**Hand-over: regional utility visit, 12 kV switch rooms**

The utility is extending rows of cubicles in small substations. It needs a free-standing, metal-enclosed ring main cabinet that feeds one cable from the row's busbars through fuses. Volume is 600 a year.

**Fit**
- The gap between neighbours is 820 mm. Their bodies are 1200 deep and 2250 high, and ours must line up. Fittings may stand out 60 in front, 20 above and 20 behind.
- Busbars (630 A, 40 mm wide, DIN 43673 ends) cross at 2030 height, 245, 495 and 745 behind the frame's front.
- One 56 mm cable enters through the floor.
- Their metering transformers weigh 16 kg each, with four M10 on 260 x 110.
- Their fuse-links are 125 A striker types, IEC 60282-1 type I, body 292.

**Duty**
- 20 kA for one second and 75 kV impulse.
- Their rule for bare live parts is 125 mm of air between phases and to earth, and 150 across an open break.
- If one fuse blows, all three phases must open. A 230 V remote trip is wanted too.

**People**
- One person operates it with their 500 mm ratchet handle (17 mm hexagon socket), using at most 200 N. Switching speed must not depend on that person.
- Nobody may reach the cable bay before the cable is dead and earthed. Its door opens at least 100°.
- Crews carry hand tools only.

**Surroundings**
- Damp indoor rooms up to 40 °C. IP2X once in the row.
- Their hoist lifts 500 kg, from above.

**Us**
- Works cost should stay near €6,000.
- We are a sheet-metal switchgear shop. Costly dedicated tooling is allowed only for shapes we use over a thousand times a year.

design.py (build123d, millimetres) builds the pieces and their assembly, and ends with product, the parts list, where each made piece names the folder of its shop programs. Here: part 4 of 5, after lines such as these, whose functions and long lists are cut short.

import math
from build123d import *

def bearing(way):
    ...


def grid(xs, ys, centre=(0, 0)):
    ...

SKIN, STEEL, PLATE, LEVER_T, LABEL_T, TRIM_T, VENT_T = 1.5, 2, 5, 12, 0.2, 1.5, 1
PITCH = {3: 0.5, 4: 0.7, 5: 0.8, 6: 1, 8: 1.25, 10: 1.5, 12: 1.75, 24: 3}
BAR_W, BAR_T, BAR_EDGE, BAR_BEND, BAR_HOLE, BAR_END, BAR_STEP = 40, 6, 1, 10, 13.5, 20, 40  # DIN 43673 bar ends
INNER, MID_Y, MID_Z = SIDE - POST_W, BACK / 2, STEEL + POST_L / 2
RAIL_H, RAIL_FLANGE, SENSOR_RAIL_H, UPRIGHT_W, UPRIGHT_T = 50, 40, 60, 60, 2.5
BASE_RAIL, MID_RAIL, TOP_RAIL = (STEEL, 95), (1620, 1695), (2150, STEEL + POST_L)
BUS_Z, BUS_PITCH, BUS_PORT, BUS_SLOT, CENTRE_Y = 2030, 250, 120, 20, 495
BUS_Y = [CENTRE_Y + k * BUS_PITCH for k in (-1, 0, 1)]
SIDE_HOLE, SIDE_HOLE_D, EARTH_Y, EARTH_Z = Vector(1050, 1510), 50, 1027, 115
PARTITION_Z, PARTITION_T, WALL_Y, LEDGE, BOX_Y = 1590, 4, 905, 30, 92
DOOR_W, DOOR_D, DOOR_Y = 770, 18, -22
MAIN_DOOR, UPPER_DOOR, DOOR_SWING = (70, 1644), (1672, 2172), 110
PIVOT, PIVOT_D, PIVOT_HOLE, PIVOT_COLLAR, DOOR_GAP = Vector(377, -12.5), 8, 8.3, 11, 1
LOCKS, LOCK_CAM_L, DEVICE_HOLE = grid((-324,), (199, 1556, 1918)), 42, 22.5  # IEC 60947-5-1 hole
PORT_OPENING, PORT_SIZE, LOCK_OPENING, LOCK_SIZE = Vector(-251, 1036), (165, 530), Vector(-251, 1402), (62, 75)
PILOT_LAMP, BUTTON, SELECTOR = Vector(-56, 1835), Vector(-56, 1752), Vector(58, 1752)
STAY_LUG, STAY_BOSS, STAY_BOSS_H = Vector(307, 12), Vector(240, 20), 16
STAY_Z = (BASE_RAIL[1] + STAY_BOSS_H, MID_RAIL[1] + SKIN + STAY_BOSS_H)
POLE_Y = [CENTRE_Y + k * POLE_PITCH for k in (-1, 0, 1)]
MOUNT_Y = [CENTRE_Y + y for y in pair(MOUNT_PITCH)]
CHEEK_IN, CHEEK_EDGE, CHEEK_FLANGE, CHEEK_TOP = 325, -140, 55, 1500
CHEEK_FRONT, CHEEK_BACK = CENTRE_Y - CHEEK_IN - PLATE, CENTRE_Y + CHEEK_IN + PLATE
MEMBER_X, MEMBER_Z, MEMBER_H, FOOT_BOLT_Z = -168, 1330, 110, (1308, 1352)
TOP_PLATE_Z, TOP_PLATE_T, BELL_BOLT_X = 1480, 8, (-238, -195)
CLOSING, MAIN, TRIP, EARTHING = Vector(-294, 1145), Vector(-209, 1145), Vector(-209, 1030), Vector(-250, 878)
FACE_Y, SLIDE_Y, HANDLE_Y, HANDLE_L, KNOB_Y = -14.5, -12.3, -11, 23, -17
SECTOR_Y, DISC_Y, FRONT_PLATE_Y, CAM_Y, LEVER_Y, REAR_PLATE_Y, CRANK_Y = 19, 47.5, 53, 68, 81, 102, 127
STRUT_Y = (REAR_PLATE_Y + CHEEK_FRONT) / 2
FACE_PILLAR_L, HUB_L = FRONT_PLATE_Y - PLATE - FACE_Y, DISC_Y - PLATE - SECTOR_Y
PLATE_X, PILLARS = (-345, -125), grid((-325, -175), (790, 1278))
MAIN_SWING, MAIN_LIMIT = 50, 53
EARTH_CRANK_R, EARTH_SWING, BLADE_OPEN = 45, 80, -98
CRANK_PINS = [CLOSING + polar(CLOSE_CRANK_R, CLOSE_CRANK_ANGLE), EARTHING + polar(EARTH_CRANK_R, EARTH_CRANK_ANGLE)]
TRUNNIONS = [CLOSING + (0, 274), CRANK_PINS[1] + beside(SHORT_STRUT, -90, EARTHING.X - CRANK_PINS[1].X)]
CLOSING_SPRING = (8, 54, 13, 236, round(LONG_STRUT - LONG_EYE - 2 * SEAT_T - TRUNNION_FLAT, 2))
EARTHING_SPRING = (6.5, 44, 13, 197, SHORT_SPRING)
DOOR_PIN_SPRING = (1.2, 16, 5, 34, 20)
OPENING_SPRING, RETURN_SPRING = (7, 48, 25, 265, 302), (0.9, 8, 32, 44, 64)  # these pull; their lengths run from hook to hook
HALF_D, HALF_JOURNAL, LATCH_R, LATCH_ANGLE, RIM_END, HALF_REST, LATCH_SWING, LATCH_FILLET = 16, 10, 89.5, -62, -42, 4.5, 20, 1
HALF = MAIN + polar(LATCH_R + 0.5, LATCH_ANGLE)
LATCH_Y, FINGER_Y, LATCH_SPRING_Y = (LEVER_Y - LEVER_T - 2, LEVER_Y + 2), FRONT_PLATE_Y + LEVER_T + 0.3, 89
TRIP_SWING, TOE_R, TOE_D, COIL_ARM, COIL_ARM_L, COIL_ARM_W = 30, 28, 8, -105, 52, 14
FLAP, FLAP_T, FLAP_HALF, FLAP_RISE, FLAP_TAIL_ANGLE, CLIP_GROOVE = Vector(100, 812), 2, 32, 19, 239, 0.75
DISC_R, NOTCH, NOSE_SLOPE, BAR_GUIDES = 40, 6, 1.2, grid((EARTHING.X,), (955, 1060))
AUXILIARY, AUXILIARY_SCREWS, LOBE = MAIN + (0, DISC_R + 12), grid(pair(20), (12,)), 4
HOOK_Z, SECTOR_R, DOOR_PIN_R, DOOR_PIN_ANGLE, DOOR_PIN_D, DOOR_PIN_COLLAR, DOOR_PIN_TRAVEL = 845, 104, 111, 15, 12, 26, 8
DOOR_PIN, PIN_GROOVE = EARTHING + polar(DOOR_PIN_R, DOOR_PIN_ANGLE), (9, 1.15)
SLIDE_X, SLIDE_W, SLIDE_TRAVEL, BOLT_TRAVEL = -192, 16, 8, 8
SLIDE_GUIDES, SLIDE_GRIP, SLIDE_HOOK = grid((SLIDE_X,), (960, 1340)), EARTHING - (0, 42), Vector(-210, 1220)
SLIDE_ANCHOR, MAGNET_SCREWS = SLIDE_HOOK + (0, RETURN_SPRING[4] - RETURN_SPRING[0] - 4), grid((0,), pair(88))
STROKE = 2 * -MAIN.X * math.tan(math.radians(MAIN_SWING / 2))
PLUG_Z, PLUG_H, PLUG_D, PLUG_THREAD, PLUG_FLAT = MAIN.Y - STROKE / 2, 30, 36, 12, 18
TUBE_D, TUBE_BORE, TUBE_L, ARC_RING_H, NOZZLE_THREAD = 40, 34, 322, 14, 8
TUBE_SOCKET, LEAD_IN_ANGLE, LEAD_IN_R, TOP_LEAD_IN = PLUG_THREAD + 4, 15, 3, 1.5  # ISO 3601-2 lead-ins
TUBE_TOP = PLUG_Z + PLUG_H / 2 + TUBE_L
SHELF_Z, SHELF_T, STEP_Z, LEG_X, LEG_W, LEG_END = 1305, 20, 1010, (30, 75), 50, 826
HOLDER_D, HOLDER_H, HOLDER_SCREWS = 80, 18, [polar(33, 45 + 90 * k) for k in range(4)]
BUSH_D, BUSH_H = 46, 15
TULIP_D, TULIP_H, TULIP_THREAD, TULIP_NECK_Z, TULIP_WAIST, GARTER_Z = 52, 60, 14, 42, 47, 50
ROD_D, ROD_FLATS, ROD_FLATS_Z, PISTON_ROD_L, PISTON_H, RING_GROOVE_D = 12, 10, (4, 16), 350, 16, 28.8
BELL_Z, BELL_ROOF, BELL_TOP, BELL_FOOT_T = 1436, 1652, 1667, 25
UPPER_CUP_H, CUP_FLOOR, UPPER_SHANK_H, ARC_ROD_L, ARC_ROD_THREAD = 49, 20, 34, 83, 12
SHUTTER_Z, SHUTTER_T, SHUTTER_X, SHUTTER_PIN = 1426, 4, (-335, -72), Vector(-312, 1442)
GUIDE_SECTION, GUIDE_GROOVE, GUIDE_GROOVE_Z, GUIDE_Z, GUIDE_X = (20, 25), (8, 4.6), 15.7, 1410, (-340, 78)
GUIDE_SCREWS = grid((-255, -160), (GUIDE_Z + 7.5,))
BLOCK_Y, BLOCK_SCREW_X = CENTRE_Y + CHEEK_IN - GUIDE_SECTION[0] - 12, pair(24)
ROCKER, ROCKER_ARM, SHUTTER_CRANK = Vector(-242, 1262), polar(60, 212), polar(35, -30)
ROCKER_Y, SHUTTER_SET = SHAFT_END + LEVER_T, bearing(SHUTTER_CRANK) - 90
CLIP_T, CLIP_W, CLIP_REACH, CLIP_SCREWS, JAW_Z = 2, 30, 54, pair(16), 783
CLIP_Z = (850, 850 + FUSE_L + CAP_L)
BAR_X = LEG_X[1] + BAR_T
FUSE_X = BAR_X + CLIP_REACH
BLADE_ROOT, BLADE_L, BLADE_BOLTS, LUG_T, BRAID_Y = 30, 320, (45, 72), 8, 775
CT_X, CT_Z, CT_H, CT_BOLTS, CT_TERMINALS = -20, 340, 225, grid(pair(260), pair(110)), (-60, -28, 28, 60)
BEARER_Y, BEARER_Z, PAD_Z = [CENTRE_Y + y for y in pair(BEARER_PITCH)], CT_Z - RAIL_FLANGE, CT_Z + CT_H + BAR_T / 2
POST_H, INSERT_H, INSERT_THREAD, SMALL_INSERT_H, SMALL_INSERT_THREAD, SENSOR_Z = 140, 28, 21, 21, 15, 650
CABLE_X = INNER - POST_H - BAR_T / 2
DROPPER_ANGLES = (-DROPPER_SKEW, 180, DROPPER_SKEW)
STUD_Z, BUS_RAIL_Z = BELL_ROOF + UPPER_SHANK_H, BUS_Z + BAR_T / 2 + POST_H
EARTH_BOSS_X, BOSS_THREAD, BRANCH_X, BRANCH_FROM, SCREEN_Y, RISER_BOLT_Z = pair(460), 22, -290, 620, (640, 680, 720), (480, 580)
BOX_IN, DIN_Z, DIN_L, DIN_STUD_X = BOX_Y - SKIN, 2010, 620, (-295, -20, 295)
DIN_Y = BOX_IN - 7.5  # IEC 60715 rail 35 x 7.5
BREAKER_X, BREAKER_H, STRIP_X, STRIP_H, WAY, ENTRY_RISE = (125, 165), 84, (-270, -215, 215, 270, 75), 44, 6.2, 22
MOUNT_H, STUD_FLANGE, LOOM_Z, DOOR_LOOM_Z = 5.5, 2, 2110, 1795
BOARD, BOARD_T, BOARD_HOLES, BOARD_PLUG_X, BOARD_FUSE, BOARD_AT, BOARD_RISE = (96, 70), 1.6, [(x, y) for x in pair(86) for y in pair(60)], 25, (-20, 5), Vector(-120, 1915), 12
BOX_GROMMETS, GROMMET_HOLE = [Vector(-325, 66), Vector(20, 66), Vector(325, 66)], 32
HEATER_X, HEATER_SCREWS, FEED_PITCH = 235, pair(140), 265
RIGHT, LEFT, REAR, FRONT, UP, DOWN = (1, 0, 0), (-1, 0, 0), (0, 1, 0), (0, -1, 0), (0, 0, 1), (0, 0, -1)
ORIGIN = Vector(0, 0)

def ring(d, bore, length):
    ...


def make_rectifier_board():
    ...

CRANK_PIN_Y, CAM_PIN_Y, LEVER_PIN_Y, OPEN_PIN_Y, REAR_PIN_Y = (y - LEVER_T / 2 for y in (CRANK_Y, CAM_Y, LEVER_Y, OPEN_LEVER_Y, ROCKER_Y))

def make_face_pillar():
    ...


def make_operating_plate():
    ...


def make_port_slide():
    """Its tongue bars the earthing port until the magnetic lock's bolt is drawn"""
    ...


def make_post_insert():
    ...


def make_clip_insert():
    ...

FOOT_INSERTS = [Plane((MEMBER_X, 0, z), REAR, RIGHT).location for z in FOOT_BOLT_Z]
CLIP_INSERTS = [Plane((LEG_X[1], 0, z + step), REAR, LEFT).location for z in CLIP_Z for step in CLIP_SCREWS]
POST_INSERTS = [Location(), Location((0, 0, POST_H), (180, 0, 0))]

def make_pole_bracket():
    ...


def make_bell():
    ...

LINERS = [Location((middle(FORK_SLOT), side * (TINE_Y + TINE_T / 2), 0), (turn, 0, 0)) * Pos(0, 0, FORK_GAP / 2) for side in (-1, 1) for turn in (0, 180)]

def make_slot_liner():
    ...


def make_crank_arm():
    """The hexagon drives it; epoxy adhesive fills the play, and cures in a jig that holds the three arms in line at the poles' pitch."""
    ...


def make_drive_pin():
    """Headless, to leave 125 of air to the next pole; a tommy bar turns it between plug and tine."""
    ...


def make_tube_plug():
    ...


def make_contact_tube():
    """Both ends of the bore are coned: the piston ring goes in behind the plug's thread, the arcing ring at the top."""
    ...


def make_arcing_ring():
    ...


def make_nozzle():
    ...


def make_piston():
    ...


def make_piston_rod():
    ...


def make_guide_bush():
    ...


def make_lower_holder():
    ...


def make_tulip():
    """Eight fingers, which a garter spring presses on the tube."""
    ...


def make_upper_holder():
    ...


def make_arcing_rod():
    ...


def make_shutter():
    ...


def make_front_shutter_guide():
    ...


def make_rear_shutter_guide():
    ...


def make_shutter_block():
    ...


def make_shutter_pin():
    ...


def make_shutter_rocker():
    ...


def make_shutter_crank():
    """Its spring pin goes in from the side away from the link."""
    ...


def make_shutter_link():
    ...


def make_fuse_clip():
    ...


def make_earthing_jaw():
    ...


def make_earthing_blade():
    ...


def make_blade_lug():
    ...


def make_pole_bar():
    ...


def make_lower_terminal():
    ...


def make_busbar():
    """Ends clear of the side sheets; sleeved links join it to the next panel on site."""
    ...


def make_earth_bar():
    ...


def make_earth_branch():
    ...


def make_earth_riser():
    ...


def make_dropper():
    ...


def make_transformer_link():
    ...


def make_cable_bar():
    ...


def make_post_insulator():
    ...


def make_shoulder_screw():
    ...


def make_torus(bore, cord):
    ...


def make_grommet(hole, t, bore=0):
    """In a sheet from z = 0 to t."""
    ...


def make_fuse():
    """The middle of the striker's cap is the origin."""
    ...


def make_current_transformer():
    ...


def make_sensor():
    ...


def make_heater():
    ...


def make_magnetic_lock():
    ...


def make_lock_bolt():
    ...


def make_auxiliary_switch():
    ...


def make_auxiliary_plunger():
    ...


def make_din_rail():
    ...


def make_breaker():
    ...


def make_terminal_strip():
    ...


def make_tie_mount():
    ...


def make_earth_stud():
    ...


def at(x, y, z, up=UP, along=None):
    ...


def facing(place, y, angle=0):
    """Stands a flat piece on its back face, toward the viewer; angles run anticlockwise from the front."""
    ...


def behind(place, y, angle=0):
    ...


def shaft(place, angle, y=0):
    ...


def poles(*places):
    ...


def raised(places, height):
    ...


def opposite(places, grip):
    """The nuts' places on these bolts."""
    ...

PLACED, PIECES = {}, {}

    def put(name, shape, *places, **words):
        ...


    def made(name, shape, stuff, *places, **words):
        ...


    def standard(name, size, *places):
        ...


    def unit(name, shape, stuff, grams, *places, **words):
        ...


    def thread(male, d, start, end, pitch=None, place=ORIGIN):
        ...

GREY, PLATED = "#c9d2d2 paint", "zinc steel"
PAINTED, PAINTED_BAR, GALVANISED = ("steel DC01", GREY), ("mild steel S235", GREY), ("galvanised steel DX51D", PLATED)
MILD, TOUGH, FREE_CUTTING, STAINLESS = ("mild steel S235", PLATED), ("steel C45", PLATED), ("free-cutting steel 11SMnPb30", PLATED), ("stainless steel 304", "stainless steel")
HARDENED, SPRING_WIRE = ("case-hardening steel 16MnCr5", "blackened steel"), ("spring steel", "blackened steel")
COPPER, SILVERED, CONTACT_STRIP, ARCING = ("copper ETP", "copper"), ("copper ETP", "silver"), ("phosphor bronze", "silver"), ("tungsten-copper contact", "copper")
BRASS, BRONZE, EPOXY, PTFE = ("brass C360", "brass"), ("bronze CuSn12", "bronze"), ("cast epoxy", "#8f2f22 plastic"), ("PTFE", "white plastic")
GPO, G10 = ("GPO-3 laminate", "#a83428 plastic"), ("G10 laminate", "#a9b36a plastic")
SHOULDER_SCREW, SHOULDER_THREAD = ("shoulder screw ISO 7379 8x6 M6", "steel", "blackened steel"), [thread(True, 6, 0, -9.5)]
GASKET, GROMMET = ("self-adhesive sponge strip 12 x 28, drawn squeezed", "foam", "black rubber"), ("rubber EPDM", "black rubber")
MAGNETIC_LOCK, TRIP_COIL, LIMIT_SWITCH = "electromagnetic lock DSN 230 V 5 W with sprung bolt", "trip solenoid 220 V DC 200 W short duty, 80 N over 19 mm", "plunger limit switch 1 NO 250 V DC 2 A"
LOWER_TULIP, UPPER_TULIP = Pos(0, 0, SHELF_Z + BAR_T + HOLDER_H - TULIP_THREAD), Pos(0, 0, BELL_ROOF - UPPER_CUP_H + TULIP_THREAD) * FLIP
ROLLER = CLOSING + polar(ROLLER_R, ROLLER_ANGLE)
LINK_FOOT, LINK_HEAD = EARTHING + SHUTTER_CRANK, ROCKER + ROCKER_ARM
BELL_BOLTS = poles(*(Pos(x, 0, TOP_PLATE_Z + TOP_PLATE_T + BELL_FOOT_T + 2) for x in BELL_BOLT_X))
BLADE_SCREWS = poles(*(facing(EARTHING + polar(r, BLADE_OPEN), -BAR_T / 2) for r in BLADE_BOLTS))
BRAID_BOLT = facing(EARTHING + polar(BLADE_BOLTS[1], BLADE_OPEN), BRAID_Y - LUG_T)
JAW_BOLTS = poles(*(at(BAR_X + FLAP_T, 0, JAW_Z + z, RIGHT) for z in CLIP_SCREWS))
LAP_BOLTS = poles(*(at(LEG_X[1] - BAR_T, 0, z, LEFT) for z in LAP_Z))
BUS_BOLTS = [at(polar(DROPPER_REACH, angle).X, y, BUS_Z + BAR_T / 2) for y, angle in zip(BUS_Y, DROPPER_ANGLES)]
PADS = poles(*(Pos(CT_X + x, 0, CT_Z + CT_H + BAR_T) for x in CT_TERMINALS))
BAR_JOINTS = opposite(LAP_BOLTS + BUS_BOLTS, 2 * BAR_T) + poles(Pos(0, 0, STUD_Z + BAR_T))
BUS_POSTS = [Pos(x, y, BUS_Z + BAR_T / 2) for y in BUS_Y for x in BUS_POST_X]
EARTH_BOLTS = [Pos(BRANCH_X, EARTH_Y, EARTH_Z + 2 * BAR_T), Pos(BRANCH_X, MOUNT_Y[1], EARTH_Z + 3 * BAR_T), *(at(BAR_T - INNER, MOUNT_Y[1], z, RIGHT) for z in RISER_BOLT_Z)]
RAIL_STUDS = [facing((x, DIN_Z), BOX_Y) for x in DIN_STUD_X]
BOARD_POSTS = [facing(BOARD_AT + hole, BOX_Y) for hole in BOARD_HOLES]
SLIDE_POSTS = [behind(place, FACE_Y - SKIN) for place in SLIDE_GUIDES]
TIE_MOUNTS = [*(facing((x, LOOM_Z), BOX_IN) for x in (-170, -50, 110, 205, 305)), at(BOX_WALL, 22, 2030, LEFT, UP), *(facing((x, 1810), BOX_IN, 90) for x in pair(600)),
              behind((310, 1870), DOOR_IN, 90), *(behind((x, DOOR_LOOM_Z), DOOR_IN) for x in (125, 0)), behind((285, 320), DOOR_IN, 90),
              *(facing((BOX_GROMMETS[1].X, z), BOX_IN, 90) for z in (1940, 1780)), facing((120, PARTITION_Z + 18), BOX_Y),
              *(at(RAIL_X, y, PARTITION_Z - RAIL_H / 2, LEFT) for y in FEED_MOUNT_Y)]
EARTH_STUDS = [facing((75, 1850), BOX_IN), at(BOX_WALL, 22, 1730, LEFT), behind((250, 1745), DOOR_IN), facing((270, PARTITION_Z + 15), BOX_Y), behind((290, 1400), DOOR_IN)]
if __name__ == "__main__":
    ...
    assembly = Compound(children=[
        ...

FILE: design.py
        *unit("Auxiliary switch", make_auxiliary_switch(), (LIMIT_SWITCH, "PA6 V0", "black plastic"), 45, facing(AUXILIARY, FRONT_PLATE_Y - PLATE)),  # Auxiliary switch
        *unit("Auxiliary plunger", make_auxiliary_plunger(), (LIMIT_SWITCH, "acetal (POM)", "white plastic"), 2, *PLACED["Auxiliary switch"]),  # Auxiliary plunger
        *standard("Auxiliary screw", "ISO7045 M4x25", *(facing(AUXILIARY + place, FRONT_PLATE_Y - PLATE - 20) for place in AUXILIARY_SCREWS)),  # Auxiliary screw
        *made("Face pillar", make_face_pillar(), FREE_CUTTING, *(facing(place, FRONT_PLATE_Y - PLATE) for place in PILLARS), threads=[thread(True, 6, 0, -8), thread(False, 5, FACE_PILLAR_L, FACE_PILLAR_L - 12)]),  # Face pillar
        *made("Operating plate", make_operating_plate(), ("steel DC01", "#8f8a88 paint"), facing(ORIGIN, FACE_Y - SKIN)),  # Operating plate
        *standard("Face screw", "ISO7380 M5x10", *(facing(place, FACE_Y - SKIN) for place in PILLARS)),  # Face screw
        *made("Port slide", make_port_slide(), GALVANISED, facing(ORIGIN, SLIDE_Y)),  # Port slide
        *standard("Slide post", "STANDOFF M3x4", *SLIDE_POSTS),  # Slide post
        *standard("Slide washer", "ISO7089 M3", *raised(SLIDE_POSTS, 4)),  # Slide washer
        *standard("Slide screw", "ISO7045 M3x4", *raised(SLIDE_POSTS, 4.5)),  # Slide screw
        *standard("Slide grip", "STANDOFF M3x16", facing(SLIDE_GRIP, SLIDE_Y)),  # Slide grip
        *standard("Slide anchor", "STUD M4x12", behind(SLIDE_ANCHOR, FACE_Y - SKIN), behind(SLIDE_HOOK, SLIDE_Y - STEEL)),  # Slide anchor
        *unit("Magnetic lock", make_magnetic_lock(), (MAGNETIC_LOCK, "PA6 V0", "#34495e plastic"), 260, facing(LOCK_OPENING, FACE_Y - SKIN), threads=[thread(False, 4, -SKIN, -9, place=place) for place in MAGNET_SCREWS]),  # Magnetic lock
        *standard("Magnet screw", "ISO7380 M4x10", *(facing(LOCK_OPENING + place, FACE_Y - SKIN) for place in MAGNET_SCREWS)),  # Magnet screw
        *unit("Lock bolt", make_lock_bolt(), (MAGNETIC_LOCK, "steel", "blackened steel"), 35, *PLACED["Magnetic lock"]),  # Lock bolt

        *made("Pole bracket", make_pole_bracket(), EPOXY, *poles(Location())),  # Pole bracket
        *made("Post insert", make_post_insert(), BRASS, *poles(*FOOT_INSERTS), *(post * end for post in BUS_POSTS for end in POST_INSERTS)),  # Post insert
        *made("Clip insert", make_clip_insert(), BRASS, *poles(*CLIP_INSERTS)),  # Clip insert
        *standard("Foot bolt", "ISO4017 M10x20", *poles(*(at(MEMBER_X - PLATE, 0, z, LEFT) for z in FOOT_BOLT_Z))),  # Foot bolt
        *made("Guide bush", make_guide_bush(), PTFE, *poles(Pos(0, 0, SHELF_Z - BUSH_H))),  # Guide bush
        *made("Pole bar", make_pole_bar(), COPPER, *poles(Pos(0, 0, SHELF_Z))),  # Pole bar
        *made("Lower holder", make_lower_holder(), SILVERED, *poles(Pos(0, 0, SHELF_Z + BAR_T)), threads=[thread(False, TULIP_D, HOLDER_H, HOLDER_H - TULIP_THREAD, 1.5)]),  # Lower holder
        *standard("Holder washer", "ISO7089 M6", *poles(*(at(place.X, place.Y, SHELF_Z - SHELF_T, DOWN) for place in HOLDER_SCREWS))),  # Holder washer
        *standard("Holder screw", "ISO4762 M6x40", *raised(PLACED["Holder washer"], 1.6)),  # Holder screw
        *made("Tulip", make_tulip(), ("copper CuCr1Zr", "silver"), *poles(LOWER_TULIP), *poles(UPPER_TULIP), threads=[thread(True, TULIP_D, 0, TULIP_THREAD, 1.5)]),  # Tulip
        *unit("Garter spring", make_torus(TULIP_D - 4, 4), ("garter spring 4 x 42, stretched to 48", "stainless spring steel 301", "stainless steel"), 6, *raised(PLACED["Tulip"], GARTER_Z)),  # Garter spring
        *made("Contact tube", make_contact_tube(), SILVERED, *poles(Pos(0, 0, PLUG_Z + PLUG_H / 2)), threads=[thread(False, PLUG_D, 0, TUBE_SOCKET, 1)]),  # Contact tube
        *made("Tube plug", make_tube_plug(), BRASS, *poles(Pos(0, 0, PLUG_Z)),
              threads=[thread(True, PLUG_D, PLUG_H / 2, PLUG_H / 2 + PLUG_THREAD, 1), *({"male": False, "d": 8, "pitch": PITCH[8], "from": [0, side * PLUG_FLAT, 0], "to": [0, side * 6, 0]} for side in (-1, 1))]),  # Tube plug
        *made("Drive pin", make_drive_pin(), STAINLESS, *poles(facing((0, PLUG_Z), -PLUG_FLAT), behind((0, PLUG_Z), PLUG_FLAT)), threads=[thread(True, 8, 0, -10)]),  # Drive pin
        *made("Arcing ring", make_arcing_ring(), ARCING, *poles(Pos(0, 0, TUBE_TOP)), threads=[thread(False, 16, ARC_RING_H, ARC_RING_H - NOZZLE_THREAD, 1)]),  # Arcing ring
        *made("Nozzle", make_nozzle(), PTFE, *poles(Pos(0, 0, TUBE_TOP + ARC_RING_H)), threads=[thread(True, 16, 0, 2 - NOZZLE_THREAD, 1)]),  # Nozzle
        *made("Piston rod", make_piston_rod(), STAINLESS, *poles(Pos(0, 0, STEP_Z)), threads=[thread(True, 10, 0, -SHELF_T - 14), thread(True, 10, PISTON_ROD_L, PISTON_ROD_L + PISTON_H)]),  # Piston rod
        *standard("Rod nut", "ISO4032 M10", *opposite(PLACED["Piston rod"], SHELF_T)),  # Rod nut
        *made("Piston", make_piston(), ("acetal (POM)", "white plastic"), *raised(PLACED["Piston rod"], PISTON_ROD_L), threads=[thread(False, 10, 0, PISTON_H)]),  # Piston
        *put("Piston ring", make_torus(28, 3), *raised(PLACED["Piston"], PISTON_H / 2 - 0.5), bought="ORING 28x3"),  # Piston ring
        *made("Crank arm", make_crank_arm(), EPOXY, *poles(shaft(MAIN, -MAIN_SWING / 2))),  # Crank arm
        *made("Slot liner", make_slot_liner(), ("phosphor bronze", "bronze"), *(crank_arm * liner for crank_arm in PLACED["Crank arm"] for liner in LINERS)),  # Slot liner
        *made("Bell", make_bell(), EPOXY, *poles(Location())),  # Bell
        *standard("Bell bolt", "ISO4017 M10x45", *BELL_BOLTS),  # Bell bolt
        *standard("Bell washer", "ISO7089 M10", *raised(BELL_BOLTS, -2)),  # Bell washer
        *standard("Bell nut", "ISO4032 M10", *opposite(BELL_BOLTS, 2 + BELL_FOOT_T + TOP_PLATE_T)),  # Bell nut
        *made("Upper holder", make_upper_holder(), SILVERED, *poles(Pos(0, 0, BELL_ROOF)),
              threads=[thread(False, TULIP_D, -UPPER_CUP_H, TULIP_THREAD - UPPER_CUP_H, 1.5), thread(False, 8, -CUP_FLOOR, ARC_ROD_THREAD + 1 - CUP_FLOOR)]),  # Upper holder
        *standard("Holder nut", "ISO4035 M24", *poles(Pos(0, 0, BELL_TOP))),  # Holder nut
        *made("Arcing rod", make_arcing_rod(), ARCING, *poles(Pos(0, 0, BELL_ROOF - CUP_FLOOR)), threads=[thread(True, 8, 0, ARC_ROD_THREAD - 1)]),  # Arcing rod

        *made("Shutter", make_shutter(), GPO, Pos(0, CENTRE_Y, SHUTTER_Z)),  # Shutter
        *made("Front shutter guide", make_front_shutter_guide(), G10, Pos(0, CENTRE_Y - CHEEK_IN, GUIDE_Z)),  # Front shutter guide
        *made("Rear shutter guide", make_rear_shutter_guide(), G10, Pos(0, CENTRE_Y + CHEEK_IN, GUIDE_Z)),  # Rear shutter guide
        *standard("Guide screw", "ISO7380 M6x20", *(side(place, y) for side, y in ((facing, CHEEK_FRONT), (behind, CHEEK_BACK)) for place in GUIDE_SCREWS)),  # Guide screw
        *made("Shutter block", make_shutter_block(), ("aluminium 6061-T6", "aluminium"), shaft(SHUTTER_PIN, 0, BLOCK_Y), threads=[{"male": False, "d": 8, "pitch": PITCH[8], "from": [0, 10, 0], "to": [0, -10, 0]}]),  # Shutter block
        *standard("Block screw", "ISO7045 M4x16", *(at(SHUTTER_PIN.X + x, BLOCK_Y, SHUTTER_Z, DOWN) for x in BLOCK_SCREW_X)),  # Block screw
        *made("Shutter pin", make_shutter_pin(), STAINLESS, behind(SHUTTER_PIN, BLOCK_Y + 10), threads=[thread(True, 8, 0, -16)]),  # Shutter pin
        *made("Shutter rocker", make_shutter_rocker(), MILD, facing(ROCKER, ROCKER_Y)),  # Shutter rocker
        *made("Shutter crank", make_shutter_crank(), MILD, facing(EARTHING, ROCKER_Y, SHUTTER_SET)),  # Shutter crank
        *made("Shutter link", make_shutter_link(), MILD, facing(LINK_FOOT, ROCKER_Y + PLATE + 0.5, bearing(LINK_HEAD - LINK_FOOT))),  # Shutter link
        *unit("Rocker screw", make_shoulder_screw(), SHOULDER_SCREW, 10, behind(ROCKER, ROCKER_Y - PLATE - 0.5), behind(LINK_FOOT, ROCKER_Y), behind(LINK_HEAD, ROCKER_Y), threads=SHOULDER_THREAD),  # Rocker screw

        *made("Lower terminal", make_lower_terminal(), COPPER, *poles(at(LEG_X[1], 0, 0, RIGHT, UP))),  # Lower terminal
        *made("Fuse clip", make_fuse_clip(), CONTACT_STRIP, *poles(*(Pos(BAR_X, 0, z) for z in CLIP_Z))),  # Fuse clip
        *standard("Clip screw", "ISO4762 M6x20", *poles(*(at(BAR_X + CLIP_T, 0, z + step, RIGHT) for z in CLIP_Z for step in CLIP_SCREWS))),  # Clip screw
        *unit("Fuse", make_fuse(), ("HV fuse XRNT 12 kV 125 A 31.5 kA, 292 long, with 80 N striker", "porcelain", "#e8e4da plastic"), 3100, *poles(Pos(FUSE_X, 0, CLIP_Z[0]))),  # Fuse
        *made("Earthing jaw", make_earthing_jaw(), CONTACT_STRIP, *poles(Pos(LEG_X[1], 0, JAW_Z) * Rot(Z=180))),  # Earthing jaw
        *standard("Jaw bolt", "ISO4762 M6x16", *JAW_BOLTS),  # Jaw bolt
        *standard("Jaw nut", "ISO4032 M6", *opposite(JAW_BOLTS, FLAP_T + BAR_T + CLIP_T)),  # Jaw nut
        *made("Blade lug", make_blade_lug(), MILD, *poles(facing(EARTHING, BAR_T / 2 + LUG_T, BLADE_OPEN)), facing(EARTHING, BRAID_Y, BLADE_OPEN), facing(EARTHING, BRAID_Y + LUG_T, BLADE_OPEN)),  # Blade lug
        *made("Earthing blade", make_earthing_blade(), COPPER, *poles(facing(EARTHING, 0, BLADE_OPEN))),  # Earthing blade
        *standard("Blade bolt", "ISO4017 M8x25", *BLADE_SCREWS),  # Blade bolt
        *standard("Braid bolt", "ISO4017 M8x40", BRAID_BOLT),  # Braid bolt
        *standard("Blade nut", "ISO4032 M8", *opposite(BLADE_SCREWS, BAR_T + LUG_T), *opposite([BRAID_BOLT], 2 * LUG_T)),  # Blade nut
        *unit("Current transformer", make_current_transformer(), ("cast-resin current transformer LZZBJ9-12 150/5 A", *EPOXY), 16000, *poles(Pos(CT_X, 0, CT_Z)),
              threads=[thread(False, 10, 0, 20, place=place) for place in CT_BOLTS] + [thread(False, 12, CT_H, CT_H - 24, place=place) for place in grid(CT_TERMINALS, (0,))]),  # Current transformer
        *standard("Transformer bolt", "ISO4017 M10x20", *poles(*(at(CT_X + place.X, place.Y, CT_Z - STEEL, DOWN) for place in CT_BOLTS))),  # Transformer bolt

        *made("Transformer link", make_transformer_link(), COPPER, *poles(Location())),  # Transformer link
        *made("Cable bar", make_cable_bar(), COPPER, *poles(Location())),  # Cable bar
        *unit("Sensor", make_sensor(), ("capacitive sensing insulator CG5-12, 140 high", *EPOXY), 800, *poles(at(INNER, 0, SENSOR_Z, LEFT, FRONT)), threads=[thread(False, 10, 0, 20), thread(False, 10, POST_H, POST_H - 20)]),  # Sensor
        *standard("Sensor bolt", "ISO4017 M10x20", *poles(at(INNER + STEEL, 0, SENSOR_Z, RIGHT)), *poles(at(CABLE_X - BAR_T / 2, 0, SENSOR_Z, LEFT))),  # Sensor bolt
        *made("Dropper", make_dropper(), COPPER, *(Pos(0, y, STUD_Z) * Rot(Z=angle) for y, angle in zip(POLE_Y, DROPPER_ANGLES))),  # Dropper
        *made("Busbar", make_busbar(), COPPER, *(Pos(0, y, BUS_Z - BAR_T / 2) for y in BUS_Y)),  # Busbar
        *made("Post insulator", make_post_insulator(), EPOXY, *BUS_POSTS),  # Post insulator
        *standard("Post bolt", "ISO4017 M10x20", *raised(BUS_POSTS, POST_H + STEEL), *opposite(BUS_POSTS, BAR_T)),  # Post bolt
        *unit("Conical washer", ring(29, 13, 3), ("conical spring washer DIN 6796 M12, drawn flat", *SPRING_WIRE), 12, *PADS, *BAR_JOINTS),  # Conical washer
        *standard("Bar bolt", "ISO4017 M12x30", *raised(PADS, 3), *LAP_BOLTS, *BUS_BOLTS),  # Bar bolt
        *standard("Bar nut", "ISO4032 M12", *raised(BAR_JOINTS, 3)),  # Bar nut
        *made("Earth bar", make_earth_bar(), COPPER, Pos(0, EARTH_Y, EARTH_Z)),  # Earth bar
        *made("Earth branch", make_earth_branch(), COPPER, at(BRANCH_X, 0, EARTH_Z + BAR_T, UP, REAR)),  # Earth branch
        *made("Earth riser", make_earth_riser(), COPPER, Pos(0, MOUNT_Y[1], 0)),  # Earth riser
        *standard("Earth bolt", "ISO4017 M10x25", *EARTH_BOLTS, *(Pos(x, EARTH_Y, EARTH_Z + BAR_T) for x in EARTH_BOSS_X)),  # Earth bolt
        *standard("Earth nut", "ISO4032 M10", *opposite(EARTH_BOLTS[:2], 2 * BAR_T), *opposite(EARTH_BOLTS[2:], BAR_T + UPRIGHT_T)),  # Earth nut

        *unit("DIN rail", make_din_rail(), ("DIN rail 35 x 7.5, 620 long", "steel", PLATED), 210, facing((0, DIN_Z), DIN_Y)),  # DIN rail
        *standard("Rail stud", "STUD M4x8", *RAIL_STUDS),  # Rail stud
        *standard("Rail nut", "ISO4032 M4", *raised(RAIL_STUDS, SKIN + 1)),  # Rail nut
        *unit("Breaker", make_breaker(), ("miniature circuit breaker 2-pole C4 230 V, with rail clip", "PA6 V0", "white plastic"), 210, *(facing((x, DIN_Z), DIN_Y) for x in BREAKER_X)),  # Breaker
        *unit("Terminal strip", make_terminal_strip(), ("six screw terminals 4 mm2 with bridges and rail clip", "PA6 V0", "grey plastic"), 60, *(facing((x, DIN_Z), DIN_Y) for x in STRIP_X)),  # Terminal strip
        *made("Rectifier board", make_rectifier_board(), ("FR4", "green plastic"), facing(BOARD_AT, BOX_Y - BOARD_RISE)),  # Rectifier board
        *standard("Board post", "STANDOFF M3x12", *BOARD_POSTS),  # Board post
        *standard("Board screw", "ISO7045 M3x6", *raised(BOARD_POSTS, BOARD_RISE + BOARD_T)),  # Board screw
        *unit("Box grommet", make_grommet(GROMMET_HOLE, SKIN, 26), ("grommet 32 x 26", *GROMMET), 3, *(Pos(place.X, place.Y, MID_RAIL[1]) for place in BOX_GROMMETS)),  # Box grommet
        *unit("Heater", make_heater(), ("PTC cabinet heater 230 V 100 W with thermal fuse", "aluminium 6063-T6", "aluminium"), 400, Pos(HEATER_X, BEARER_Y[0], BEARER_Z)),  # Heater
        *standard("Heater screw", "TAPPING 4.8x13", *(Pos(HEATER_X + x, BEARER_Y[0], BEARER_Z + 3) for x in HEATER_SCREWS)),  # Heater screw
        *unit("Tie mount", make_tie_mount(), ("self-adhesive cable tie mount 25 x 25", "PA6 V0", "white plastic"), 2, *TIE_MOUNTS),  # Tie mount
        *unit("Earth stud", make_earth_stud(), ("flanged weld stud M6 for earthing", "steel", "copper"), 5, *EARTH_STUDS, threads=[thread(True, 6, STUD_FLANGE, 14)]),  # Earth stud
        *standard("Stud nut", "ISO4032 M6", *raised(EARTH_STUDS, STUD_FLANGE + 1)),  # Stud nut
    ])

    def every(*names):
        return [f"{name}-{k}" for name in names for k in range(1, len(PLACED[name]) + 1)]

    def some(name, *numbers):
        return [f"{name}-{k}" for k in numbers]

    def of_pole(k, *names):
        """The copies of these pieces that belong to pole k."""
        return [copy for name in names for copy in every(name)[(k - 1) * len(PLACED[name]) // 3:k * len(PLACED[name]) // 3]]

    def place_of(copy):
        name, _, number = copy.rpartition("-")
        return PLACED[name][int(number) - 1]

    def axis_of(copy):
        return tuple(round(value, 6) + 0.0 for value in place_of(copy).z_axis.direction)

    def point_on(copy, height=0):
        return list((place_of(copy) * Pos(0, 0, height)).position)

    def spot(place, y):
        return [place.X, y, place.Y]

    def joined(how, copies, hosts):
        """Shares the copies out evenly among their hosts."""
        return [[copy, hosts[k * len(hosts) // len(copies)], how] for k, copy in enumerate(copies)]

    def between(copy, *hosts):
        return [[copy, host, "weld"] for host in hosts]

    THREE = (1, 2, 3)
    LABELS = every("Port trim", "Lock trim", "Caution label", "Instruction label", "Diagram label"), every("Warning label", "Legend label")
    STRUTS = [("closing", "closing shaft", "Long eye-1", "Long rod-1", "Large seat-1", "Closing spring-1", "Large seat-2"),
              ("earthing", "earthing shaft", "Short eye-1", "Short rod-1", "Small seat-1", "Earthing spring-1", "Small seat-2")]

    bodies = {
        "frame": ["Floor-1"],
        "main door": [*every("Main door", "Door stiffener", "Door hook", "Main gasket", "Stud frame", "Pane stud", "Pane", "Pane frame", "Pane nut", "Inspection lamp"), *LABELS[0],
                      *some("Pivot pin", 1, 2), *some("Lock case", 1, 2), *some("Device nut", 1, 2), "Stay lug-1", "Stay screw-1", "Tie mount-12", "Earth stud-5", "Stud nut-5"],
        "upper door": [*every("Upper door", "Upper gasket", "Indicator", "Controller", "Pilot lamp", "Button case", "Selector case"), *LABELS[1],
                       *some("Pivot pin", 3, 4), "Lock case-3", *some("Device nut", 3, 4, 5, 6), "Stay lug-2", "Stay screw-2", *some("Tie mount", 9, 10, 11), "Earth stud-3", "Stud nut-3"],
        "main stay": ["Door stay-1"], "upper stay": ["Door stay-2"], "button": ["Button cap-1"], "selector": ["Selector knob-1"],
        **{f"lock {k}": of_pole(k, "Lock barrel", "Lock cam", "Cam screw") for k in THREE},
        "closing shaft": [*every("Closing shaft", "Closing crank", "Roller crank", "Backstop inner ring"), *some("Crank pin", 1, 3), *some("Lever pin", 1, 4)],
        "roller": ["Roller-1"],
        "main shaft": [*every("Main shaft", "Main lever", "Hold off cam", "Hold off screw", "Opening lever", "Crank arm", "Slot liner", "Main disc", "Flag plate"), *some("Lever pin", 2, 5), "Spring peg-1", "Disc hub-1", "Hub pin-1", "Open flag-1", "Closed flag-1"],
        "earthing shaft": [*every("Earthing shaft", "Earthing crank", "Blade lug", "Earthing blade", "Blade bolt", "Braid bolt", "Blade nut", "Earthing disc", "Door sector", "Shutter crank"),
                           *some("Lever pin", 3, 6), "Crank pin-2", "Disc hub-2", "Hub pin-2", "Open flag-2", "Closed flag-2", "Rocker screw-2"],
        **{f"{name} rod": [eye_, rod, seat, f"Rod pin-{k}"] for k, (name, _, eye_, rod, seat, _, _) in enumerate(STRUTS, 1)},
        **{f"{strut[0]} trunnion": [f"Drive trunnion-{k}", strut[-1]] for k, strut in enumerate(STRUTS, 1)},
        "half shaft": every("Half shaft", "Latch lever", "Latch pin", "Latch hook"),
        "trip shaft": [*every("Trip shaft", "Coil lever", "Trip knob", "Trip pin", "Trip stop", "Trip lever"), *some("Link screw", *THREE)],
        "trip plunger": ["Trip plunger-1"], "auxiliary plunger": ["Auxiliary plunger-1"],
        **{f"trip link {k}": [f"Trip link-{k}"] for k in THREE},
        **{f"flap {k}": [f"Striker flap-{k}", f"Link screw-{k + 3}", f"Link nut-{k}"] for k in THREE},
        **{f"tube {k}": of_pole(k, "Contact tube", "Tube plug", "Drive pin", "Arcing ring", "Nozzle") for k in THREE},
        "interlock bar": every("Interlock bar", "Port guard"), "door pin": every("Door pin", "Door pin clip"),
        "port slide": ["Port slide-1", "Slide grip-1", "Slide anchor-2"], "lock bolt": ["Lock bolt-1"],
        "shutter": every("Shutter", "Shutter block", "Block screw", "Shutter pin"), "rocker": ["Shutter rocker-1", "Rocker screw-3"], "shutter link": ["Shutter link-1"],
    }

    joins = [  # MIG stitches; box, apron, stiffeners and stud frames are spot welded
        *joined("weld", every("Front post", "Rear post", "Base cross rail", "Earth boss") + some("Side rail", 1, 2), ["Floor-1"]),
        *joined("weld", every("Lifting plate"), every("Front post", "Rear post")),
        *(join for rail in ("Base cross rail-1", "Mid cross rail-1", "Top cross rail-1") for join in between(rail, *every("Front post"))),
        *(join for rail in ("Base cross rail-2", "Top cross rail-2") for join in between(rail, *every("Rear post"))),
        *(join for rail in some("Side rail", 1, 3, 5) for join in between(rail, "Front post-1", "Rear post-1")),
        *(join for rail in some("Side rail", 2, 4, 6, 7) + ["Sensor rail-1"] for join in between(rail, "Front post-2", "Rear post-2")),
        *(join for k in (1, 2) for join in between(f"Upright-{k}", "Side rail-1", "Side rail-3") + between(f"Bearer-{k}", f"Upright-{k}", "Side rail-7")
          + between(f"Transformer rail-{k}", *every("Bearer")) + between(f"Busbar rail-{k}", *every("Top cross rail"))),
        *between("Plinth-1", "Base cross rail-1"), *between("Instrument box-1", "Mid cross rail-1", "Top cross rail-1", "Partition apron-1", "Stay boss-2"), *between("Stay boss-1", "Base cross rail-1"),
        *between("Partition apron-1", *some("Side rail", 3, 4)), *between("Partition wall-1", *some("Side rail", 3, 4, 5, 6)),
        *joined("press", every("Floor stud"), ["Floor-1"]), *joined("press", every("Bracket nut"), ["Base cross rail-1", "Mid cross rail-1"]),
        *joined("press", every("Cover rivet"), every("Side sheet", "Rear cover")),
        *joined("press", every("Cover rivet"), ["Front post-1", "Rear post-1", "Front post-2", "Rear post-2", "Rear post-1", "Rear post-2"]),
        *joined("press", every("Rail stud", "Board post"), ["Instrument box-1"]), *joined("clamp", every("Breaker", "Terminal strip"), ["DIN rail-1"]),
        *joined("weld", every("Door stiffener", "Door hook", "Stud frame"), ["Main door-1"]), *joined("press", every("Pane stud"), every("Stud frame")),
        *(join for name in ("Pivot pin", "Stay lug") for join in joined("weld", every(name), every("Main door", "Upper door"))),
        *joined("glue", LABELS[0] + ["Main gasket-1"], ["Main door-1"]), *joined("glue", LABELS[1] + ["Upper gasket-1"], ["Upper door-1"]),
        *joined("snap", every("Indicator", "Controller"), ["Upper door-1"]), ["Inspection lamp-1", "Main door-1", "snap"],
        *(join for member in every("Cross member", "Top plate", "Tie tube") for join in between(member, "Front cheek-1", "Rear cheek-1")),
        *between("Rocker post-1", "Rear cheek-1"), *between("Backstop housing-1", "Rear plate-1"),
        *between("Disc hub-1", "Main disc-1", "Flag plate-1"), *between("Disc hub-2", "Earthing disc-1", "Door sector-1"),
        *joined("weld", every("Blade lug"), ["Earthing shaft-1"]), *joined("weld", every("Trip lever"), ["Trip shaft-1"]),
        ["Backstop outer ring-1", "Backstop housing-1", "press"], ["Backstop inner ring-1", "Closing shaft-1", "press"],
        *joined("press", every("Front bush", "Trip bush", "Trip anchor"), ["Front plate-1"]),
        *joined("press", every("Latch anchor", "Latch hook", "Latch pin", "Latch pin"), every("Rear plate", "Latch lever", "Latch lever", "Half shaft")),
        *joined("press", every("Lever pin"), every("Closing crank", "Opening lever", "Earthing crank", "Roller crank", "Main lever", "Shutter crank")),
        *joined("press", every("Lever pin"), every("Closing shaft", "Main shaft", "Earthing shaft") * 2),
        *joined("press", every("Hub pin") * 2, every("Disc hub", "Main shaft", "Earthing shaft")),
        *joined("press", every("Trip pin") * 2, every("Coil lever", "Trip knob", "Trip shaft", "Trip shaft")),
        *joined("press", every("Rod pin", "Trip stop"), every("Long rod", "Short rod", "Coil lever")),
        *joined("press", every("Open flag", "Closed flag", "Port guard"), every("Flag plate", "Door sector") * 2 + ["Interlock bar-1"]),
        *joined("press", every("Slide post") + ["Slide anchor-1"], ["Operating plate-1"]), *joined("press", ["Slide grip-1", "Slide anchor-2"], ["Port slide-1"]),
        *joined("overmould", every("Post insert"), every("Pole bracket", "Post insulator")),
        *joined("overmould", every("Clip insert"), every("Pole bracket")), *joined("overmould", every("Slot liner"), every("Crank arm")),
        *joined("glue", every("Crank arm"), ["Main shaft-1"]), *joined("solder", every("Arcing ring"), every("Contact tube")),  # silver braze
        *joined("weld", every("Earth stud"), every("Instrument box", "Instrument box", "Upper door", "Partition apron", "Main door")),
        *joined("glue", every("Tie mount"), ["Instrument box-1"] * 8 + ["Upper door-1"] * 3 + ["Main door-1"] + ["Instrument box-1"] * 2 + ["Partition apron-1"] + ["Side rail-4"] * 4),
        *joined("snap", every("Fuse clip"), every("Fuse")),
    ]

    def hinge(name, moves, where, swing=None, on="frame", axis=FRONT, **words):
        return {"name": name, "type": "hinge", "on": on, "moves": moves, "at": where, "axis": axis, **({"range": swing} if swing else {}), **words}

    def slide(name, where, axis, travel, on="frame", **words):
        return {"name": name, "type": "slide", "on": on, "moves": name, "at": where, "axis": axis, "range": travel, **words}

    DOORS = ("main door", "upper door")
    OVERSTROKE = STROKE / 2 - MAIN.X * math.tan(math.radians(MAIN_LIMIT - MAIN_SWING / 2))
    joints = [
        hinge("main door", "main door", [PIVOT.X, PIVOT.Y, MAIN_DOOR[0]], [0, DOOR_SWING], axis=UP, after={"earthing": EARTH_SWING, "lock 1": 90, "lock 2": 90}, holds_by="hand"),
        hinge("upper door", "upper door", [PIVOT.X, PIVOT.Y, UPPER_DOOR[0]], [0, DOOR_SWING], axis=UP, after={"lock 3": 90}, holds_by="hand"),
        *(hinge(stay, stay, [STAY_LUG.X, STAY_LUG.Y, z], on=leaf, axis=UP) for stay, leaf, z in zip(("main stay", "upper stay"), DOORS, STAY_Z)),
        *(hinge(f"lock {k}", f"lock {k}", spot(LOCKS[k - 1], DOOR_Y), [0, 90], DOORS[k // 3], holds_by=of_pole(k, "Lock case", "Lock barrel")) for k in THREE),
        slide("button", spot(BUTTON, DOOR_Y), REAR, [0, 4], "upper door"),
        hinge("selector", "selector", spot(SELECTOR, DOOR_Y), [0, 90], "upper door", holds_by=every("Selector case", "Selector knob")),
        hinge("closing", "closing shaft", spot(CLOSING, FRONT_PLATE_Y), axis=REAR, holds_by=every("Backstop outer ring", "Backstop inner ring")),
        hinge("roller", "roller", spot(ROLLER, LEVER_PIN_Y), on="closing shaft"),
        hinge("main", "main shaft", spot(MAIN, CHEEK_FRONT), [0, MAIN_LIMIT]),
        hinge("earthing", "earthing shaft", spot(EARTHING, CHEEK_FRONT), [0, EARTH_SWING], after={"lock bolt": BOLT_TRAVEL, "port slide": SLIDE_TRAVEL}),
        *(hinge(f"{name} rod", f"{name} rod", spot(pin, STRUT_Y), on=body) for (name, body, *_), pin in zip(STRUTS, CRANK_PINS)),
        *(hinge(f"{name} trunnion", f"{name} trunnion", spot(place, STRUT_Y)) for (name, *_), place in zip(STRUTS, TRUNNIONS)),
        hinge("latch", "half shaft", spot(HALF, FINGER_Y), [-10, LATCH_SWING]),
        hinge("trip", "trip shaft", spot(TRIP, CHEEK_FRONT), [0, TRIP_SWING]),
        slide("trip plunger", point_on("Trip plunger-1"), RIGHT, [0, 19]),
        slide("auxiliary plunger", spot(AUXILIARY, DISC_Y - 3), UP, [0, LOBE + 0.5]),
        *(hinge(f"trip link {k}", f"trip link {k}", point_on(f"Link screw-{k}", 3), on="trip shaft") for k in THREE),
        *(hinge(f"flap {k}", f"flap {k}", point_on(f"Flap pin-{k}")) for k in THREE),
        *(slide(f"tube {k}", point_on(f"Guide bush-{k}"), UP, [0, OVERSTROKE]) for k in THREE),
        slide("interlock bar", spot(BAR_GUIDES[0], DISC_Y), UP, [0, NOTCH + 0.5]),
        slide("door pin", spot(DOOR_PIN, FRONT_PLATE_Y), FRONT, [0, DOOR_PIN_TRAVEL]),
        slide("lock bolt", spot(LOCK_OPENING, SLIDE_Y), LEFT, [0, BOLT_TRAVEL]),
        slide("port slide", spot(SLIDE_GUIDES[0], SLIDE_Y), DOWN, [0, SLIDE_TRAVEL], after={"lock bolt": BOLT_TRAVEL}),
        hinge("shutter link", "shutter link", spot(LINK_FOOT, ROCKER_Y + 3), on="earthing shaft"),
        hinge("rocker", "rocker", spot(ROCKER, ROCKER_Y - 3)),
        slide("shutter", spot(SHUTTER_PIN, CENTRE_Y), RIGHT, [0, 147]),
    ]

    loops = [
        *({"between": [stay, "frame"], "type": "slot", "at": [STAY_BOSS.X, STAY_BOSS.Y, z + 3], "axis": UP, "along": (STAY_BOSS - STAY_LUG).normalized()} for stay, z in zip(("main stay", "upper stay"), STAY_Z)),
        *({"between": [f"{name} rod", f"{name} trunnion"], "type": "slot", "at": point_on(f"Drive trunnion-{k}", height), "axis": FRONT, "along": axis_of(rod)}
          for k, (name, _, _, rod, *_) in enumerate(STRUTS, 1) for height in (0, -30)),
        *({"between": [f"trip link {k}", f"flap {k}"], "at": point_on(f"Link screw-{k + 3}", 3), "axis": FRONT} for k in THREE),
        {"between": ["shutter link", "rocker"], "at": spot(LINK_HEAD, ROCKER_Y + 3), "axis": FRONT},
        {"between": ["rocker", "shutter"], "type": "slot", "at": spot(SHUTTER_PIN, ROCKER_Y - 3), "axis": FRONT, "along": spot((SHUTTER_PIN - ROCKER).normalized(), 0)},
    ]

    def spring(copy, length, start, end):
        return {"copy": copy, "from": [start, point_on(copy)], "to": [end, point_on(copy, length)]}

    springs = [
        *(spring(strut[5], sizes[4], f"{strut[0]} rod", f"{strut[0]} trunnion") for strut, sizes in zip(STRUTS, (CLOSING_SPRING, EARTHING_SPRING))),
        spring("Opening spring-1", OPENING_SPRING[4], "frame", "main shaft"),
        *(spring(copy, RETURN_SPRING[4], "frame", body) for copy, body in zip(every("Return spring"), ("half shaft", "trip shaft", "port slide"))),
        spring("Door pin spring-1", DOOR_PIN_SPRING[4], "frame", "door pin"),
    ]

    def bring(copies, *moves):
        """One step; its moves are a way and a length in turn, from the place outward."""
        step = {"put": [copies] if isinstance(copies, str) else copies}
        if len(moves) > 2:
            return [step | {"path": [list(Vector(way) * length) for way, length in zip(moves[::2], moves[1::2])]}]
        return [step | dict(zip(("from", "travel"), moves))]

    def fit(copies, travel, *moves):
        """Each copy comes in along its own axis, or against it if the travel is negative."""
        copies = every(copies) if isinstance(copies, str) else copies
        return [step for axis in dict.fromkeys(map(axis_of, copies))
                for step in bring([copy for copy in copies if axis_of(copy) == axis], tuple(math.copysign(1, travel) * value for value in axis), abs(travel), *moves)]

    def in_turn(copies, *moves):
        return [step for copy in copies for step in bring(copy, *moves)]

    def laid_round(copy):
        """A garter spring is laid in its groove and its ends are hooked together."""
        return [{"put": [copy], "in_place": "wound"}]

    def group(name, steps, *moves):
        """Built on the bench, then brought in."""
        return [{"group": name, "steps": sum(steps, [])}, *bring("@" + name, *moves)]

    def strut_steps(k, lever):
        _, _, eye_, *stack = STRUTS[k - 1]
        return [bring(eye_), in_turn([*stack, f"Drive trunnion-{k}"], axis_of(eye_), 320), fit([f"Rod pin-{k}"], 50), bring(lever, FRONT, 40), fit([f"Crank pin-{k}"], 50)]

    def pole_steps(k):
        upper_clip, lower_clip = of_pole(k, "Fuse clip")[::-1]
        return [
            bring(f"Pole bracket-{k}"), fit(some("Post insert", 2 * k - 1, 2 * k) + of_pole(k, "Clip insert"), -40),
            in_turn(of_pole(k, "Guide bush", "Pole bar", "Lower holder"), UP, 240), *(fit(of_pole(k, name), 60, FRONT, 100) for name in ("Holder washer", "Holder screw")),
            group(f"tube {k}", [
                bring(f"Contact tube-{k}"), in_turn(of_pole(k, "Arcing ring", "Nozzle"), UP, 30),
                group(f"piston {k}", [bring(f"Piston rod-{k}"), in_turn(of_pole(k, "Piston", "Piston ring"), UP, 30)], DOWN, 340), bring(f"Tube plug-{k}", DOWN, 120)], UP, 420),
            fit([f"Rod nut-{k}"], 30, FRONT, 100), bring(f"Tulip-{k}", UP, 120), laid_round(f"Garter spring-{k}"),
            group(f"terminal {k}", [
                bring(f"Lower terminal-{k}"), bring(f"Earthing jaw-{k}", LEFT, 30), bring(f"Flap bracket-{k}", RIGHT, 30),
                fit(of_pole(k, "Jaw bolt"), 60), fit([f"Jaw nut-{2 * k - 1}"], 8, DOWN, 140), fit([f"Jaw nut-{2 * k}"], 8, UP, 120)], RIGHT, 2, DOWN, 260),
            bring([lower_clip, upper_clip], RIGHT, 100), fit(of_pole(k, "Clip screw"), 120)]

    def bell_steps(k):
        return [bring(f"Upper holder-{k}"), in_turn([f"Arcing rod-{k}", f"Tulip-{k + 3}"], DOWN, 100), laid_round(f"Garter spring-{k + 3}"), bring(f"Bell-{k}", UP, 300), fit([f"Holder nut-{k}"], 60)]

    switch_steps = [
        bring("Front cheek-1"), bring(every("Cross member", "Top plate", "Tie tube"), REAR, 80), bring("Rear cheek-1", REAR, 80), fit("Rocker post", 20),
        group("main shaft", [bring("Main shaft-1"), *(group(f"crank {k}", [bring(f"Crank arm-{k}"), bring(of_pole(k, "Slot liner")[:2], FRONT, 30), bring(of_pole(k, "Slot liner")[2:], REAR, 30)], REAR, 620) for k in THREE)], RIGHT, 150),
        group("earthing shaft", [bring("Earthing shaft-1"), in_turn(every("Blade lug"), REAR, 600), bring(every("Earthing blade"), DOWN, 100), fit("Braid bolt", 42, DOWN, 340), fit("Blade bolt", 35, DOWN, 340), fit("Blade nut", 26, DOWN, 340)], RIGHT, 220),
        group("trip shaft", [bring("Trip shaft-1"), in_turn(every("Trip lever"), REAR, 560)], DOWN, 0.1, RIGHT, 90, DOWN, 60, RIGHT, 200),
        fit(every("Large bearing", "Small bearing"), 220), fit("Bearing screw", 20, RIGHT, 400),
        *(group(f"pole {k}", pole_steps(k), RIGHT, 420) for k in THREE),
        fit("Foot bolt", 220), fit("Drive pin", 36, RIGHT, 220),
        *(group(f"flap {k}", [bring(f"Striker flap-{k}"), bring(f"Trip link-{k}", REAR, 20), fit([f"Link screw-{k + 3}"], 30), fit([f"Link nut-{k}"], 15, DOWN, 30)], RIGHT, 60, DOWN, 60, RIGHT, 350) for k in THREE),
        fit("Flap pin", 80, RIGHT, 150), bring(every("Flap clip"), RIGHT, 150), fit(some("Link screw", *THREE), 20, LEFT, 260),
        bring(every("Front shutter guide", "Rear shutter guide"), RIGHT, 540), fit("Guide screw", 230),
        group("shutter", [bring("Shutter-1"), bring("Shutter block-1", UP, 20), fit("Block screw", 30)], RIGHT, 540), fit("Shutter pin", 100),
        *(group(f"bell {k}", bell_steps(k), UP, 300) for k in THREE), fit("Bell washer", 240), fit("Bell bolt", 280), fit("Bell nut", 16, LEFT, 200),
        bring(every("Shutter rocker", "Shutter crank"), REAR, 30), fit(["Lever pin-6"], 420), bring("Shutter link-1", REAR, 20), fit("Rocker screw", 30),
        group("opening lever", [bring("Opening lever-1"), fit("Spring peg", 20)], FRONT, 220), group("earthing strut", strut_steps(2, "Earthing crank-1"), FRONT, 220), fit(some("Lever pin", 2, 3), -420),
        group("closing strut", [*strut_steps(1, "Closing crank-1"), bring("Closing shaft-1", FRONT, 50), fit(["Lever pin-1"], -150)], FRONT, 220),
        fit(every("Stop pin", "Rear spacer"), 220), fit("Buffer", 220),
        group("rear plate", [bring("Rear plate-1"), fit(every("Backstop housing", "Latch anchor"), 20), fit(every("Backstop outer ring", "Backstop inner ring"), 30)], FRONT, 150), fit("Short plate bolt", 220),
        group("half shaft", [bring("Half shaft-1"), bring("Latch lever-1", FRONT, 20), fit(every("Latch pin", "Latch hook"), 40)], FRONT, 150),
        [{"group": "main lever", "steps": bring("Main lever-1") + fit("Hold off cam", 20) + fit("Hold off screw", 30)},
         {"put": ["@main lever"], "turn": {"at": spot(MAIN, LEVER_Y), "axis": FRONT, "angle": -50}, "from": FRONT, "travel": 130}], fit(["Lever pin-5"], 700),
        group("roller crank", [bring("Roller crank-1"), fit("Roller", 20), fit(["Crank pin-3"], 40)], FRONT, 130), fit(["Lever pin-4"], 150),
        group("coil lever", [bring("Coil lever-1"), fit("Trip stop", 30)], FRONT, 130), fit(["Trip pin-1"], 700),
        fit(every("Overtravel pin", "Front spacer"), 150),
        group("front plate", [bring("Front plate-1"), fit(every("Front bush", "Trip bush", "Trip anchor"), 40), bring(every("Trip coil", "Trip plunger"), REAR, 60), fit("Coil screw", 50)], FRONT, 130),
        fit("Long plate bolt", 220), fit("Plate nut", 20, REAR, 45, LEFT, 240),
        fit("Door pin spring", 100), bring("Door pin-1", FRONT, 160), bring("Door pin clip-1", RIGHT, 360),
        bring(["Opening spring-1", "Return spring-1"], RIGHT, 400),
        bring("Interlock bar-1", FRONT, 100), fit("Bar screw", 100), bring("Return spring-2", FRONT, 80),
        group("main hub", [bring("Main disc-1"), in_turn(["Disc hub-1", "Flag plate-1", "Open flag-1", "Closed flag-1"], FRONT, 60)], FRONT, 100),
        group("earthing hub", [bring("Earthing disc-1"), in_turn(["Disc hub-2", "Door sector-1", "Open flag-2", "Closed flag-2"], FRONT, 60)], FRONT, 100), fit("Hub pin", 45, LEFT, 200),
        bring(every("Auxiliary switch", "Auxiliary plunger"), UP, 15, FRONT, 100), fit(every("Auxiliary screw", "Face pillar", "Port guard"), 100),
        group("operating plate", [
            bring("Operating plate-1"), fit(every("Slide post") + ["Slide anchor-1"], -20),
            group("port slide", [bring("Port slide-1"), fit(["Slide grip-1", "Slide anchor-2"], -40)], REAR, 70), fit("Slide washer", 50), fit("Slide screw", 50), bring("Return spring-3", REAR, 50),
            fit(every("Magnetic lock", "Lock bolt"), -60), fit("Magnet screw", 30)], FRONT, 80),
        fit(every("Face screw", "Trip knob"), 40), fit(["Trip pin-2"], 700)]

    def lock_steps(*numbers):
        return [fit(some("Lock case", *numbers) + some("Lock barrel", *numbers), 70), fit(some("Device nut", *numbers), 70), fit(some("Lock cam", *numbers), -30), fit(some("Cam screw", *numbers), 30)]

    main_door_steps = [
        bring("Main door-1"), fit(some("Pivot pin", 1, 2), 20), bring([*every("Door stiffener", "Door hook"), "Stay lug-1", "Earth stud-5"], REAR, 40),
        *(group(f"stud frame {k}", [bring(f"Stud frame-{k}"), fit(every("Pane stud")[4 * k - 4:4 * k], -20)], REAR, 70) for k in (1, 2)),
        fit("Pane", 70), fit("Pane frame", 70), fit("Pane nut", 70), bring("Main gasket-1", REAR, 70), fit(LABELS[0] + ["Inspection lamp-1"], 70), *lock_steps(1, 2),
        fit(["Tie mount-12", "Stud nut-5"], 70),
        bring("Pivot bracket-2", DOWN, 20), bring("Pivot bracket-4", UP, 20)]
    upper_door_steps = [
        bring("Upper door-1"), fit(some("Pivot pin", 3, 4), 20), in_turn(["Stay lug-2", "Earth stud-3", "Upper gasket-1"], REAR, 60),
        fit(LABELS[1] + every("Indicator", "Controller", "Pilot lamp", "Button case", "Button cap", "Selector case", "Selector knob"), 70), fit(some("Device nut", 4, 5, 6), 70), *lock_steps(3),
        fit([*some("Tie mount", 9, 10, 11), "Stud nut-3"], 70), bring("Door stay-2", REAR, 60), fit(["Stay screw-2"], 25, REAR, 60)]

    order = sum([
        bring("Floor-1"), fit("Floor stud", -20), bring(every("Front post", "Rear post", "Earth boss"), UP, 30), bring(every("Lifting plate"), UP, 30),
        bring(some("Side rail", 1, 3), LEFT, 60), bring(some("Side rail", 2, 4, 7) + ["Sensor rail-1"], RIGHT, 60), bring(every("Upright"), LEFT, 60),
        bring(["Base cross rail-1", "Mid cross rail-1", "Top cross rail-1"], FRONT, 60), fit("Bracket nut", 60, UP, 2300), bring(["Plinth-1", "Stay boss-1"], FRONT, 60),
        bring(every("Bearer"), LEFT, 800), bring(every("Transformer rail"), FRONT, 920),
        group("instrument box", [bring("Instrument box-1"), bring("Stay boss-2", FRONT, 50), fit(every("Rail stud", "Board post"), -20)], FRONT, 140),
        bring("Partition apron-1", REAR, 20, UP, 20, RIGHT, 820), bring("Partition wall-1", UP, 700), bring("Side rail-5", LEFT, 60), bring("Side rail-6", RIGHT, 60),
        bring(every("Busbar rail"), REAR, 1220), bring(["Base cross rail-2", "Top cross rail-2"], REAR, 60),
        fit(some("Earth stud", 1, 2, 4), 20, FRONT, 140),
        group("control rail", [bring("DIN rail-1"), in_turn([copy for _, copy in sorted((point_on(copy)[0], copy) for copy in every("Breaker", "Terminal strip"))], RIGHT, 640)], FRONT, 140),
        fit(every("Rail nut", "Rectifier board"), 140), fit("Board screw", 140), fit("Box grommet", 20),
        fit(every("Tie mount")[:8] + every("Tie mount")[12:14], 20, FRONT, 140), fit(every("Tie mount")[14:], 20, DOWN, 120, LEFT, 20, FRONT, 1000), fit(some("Stud nut", 1, 2, 4), 20, FRONT, 140),
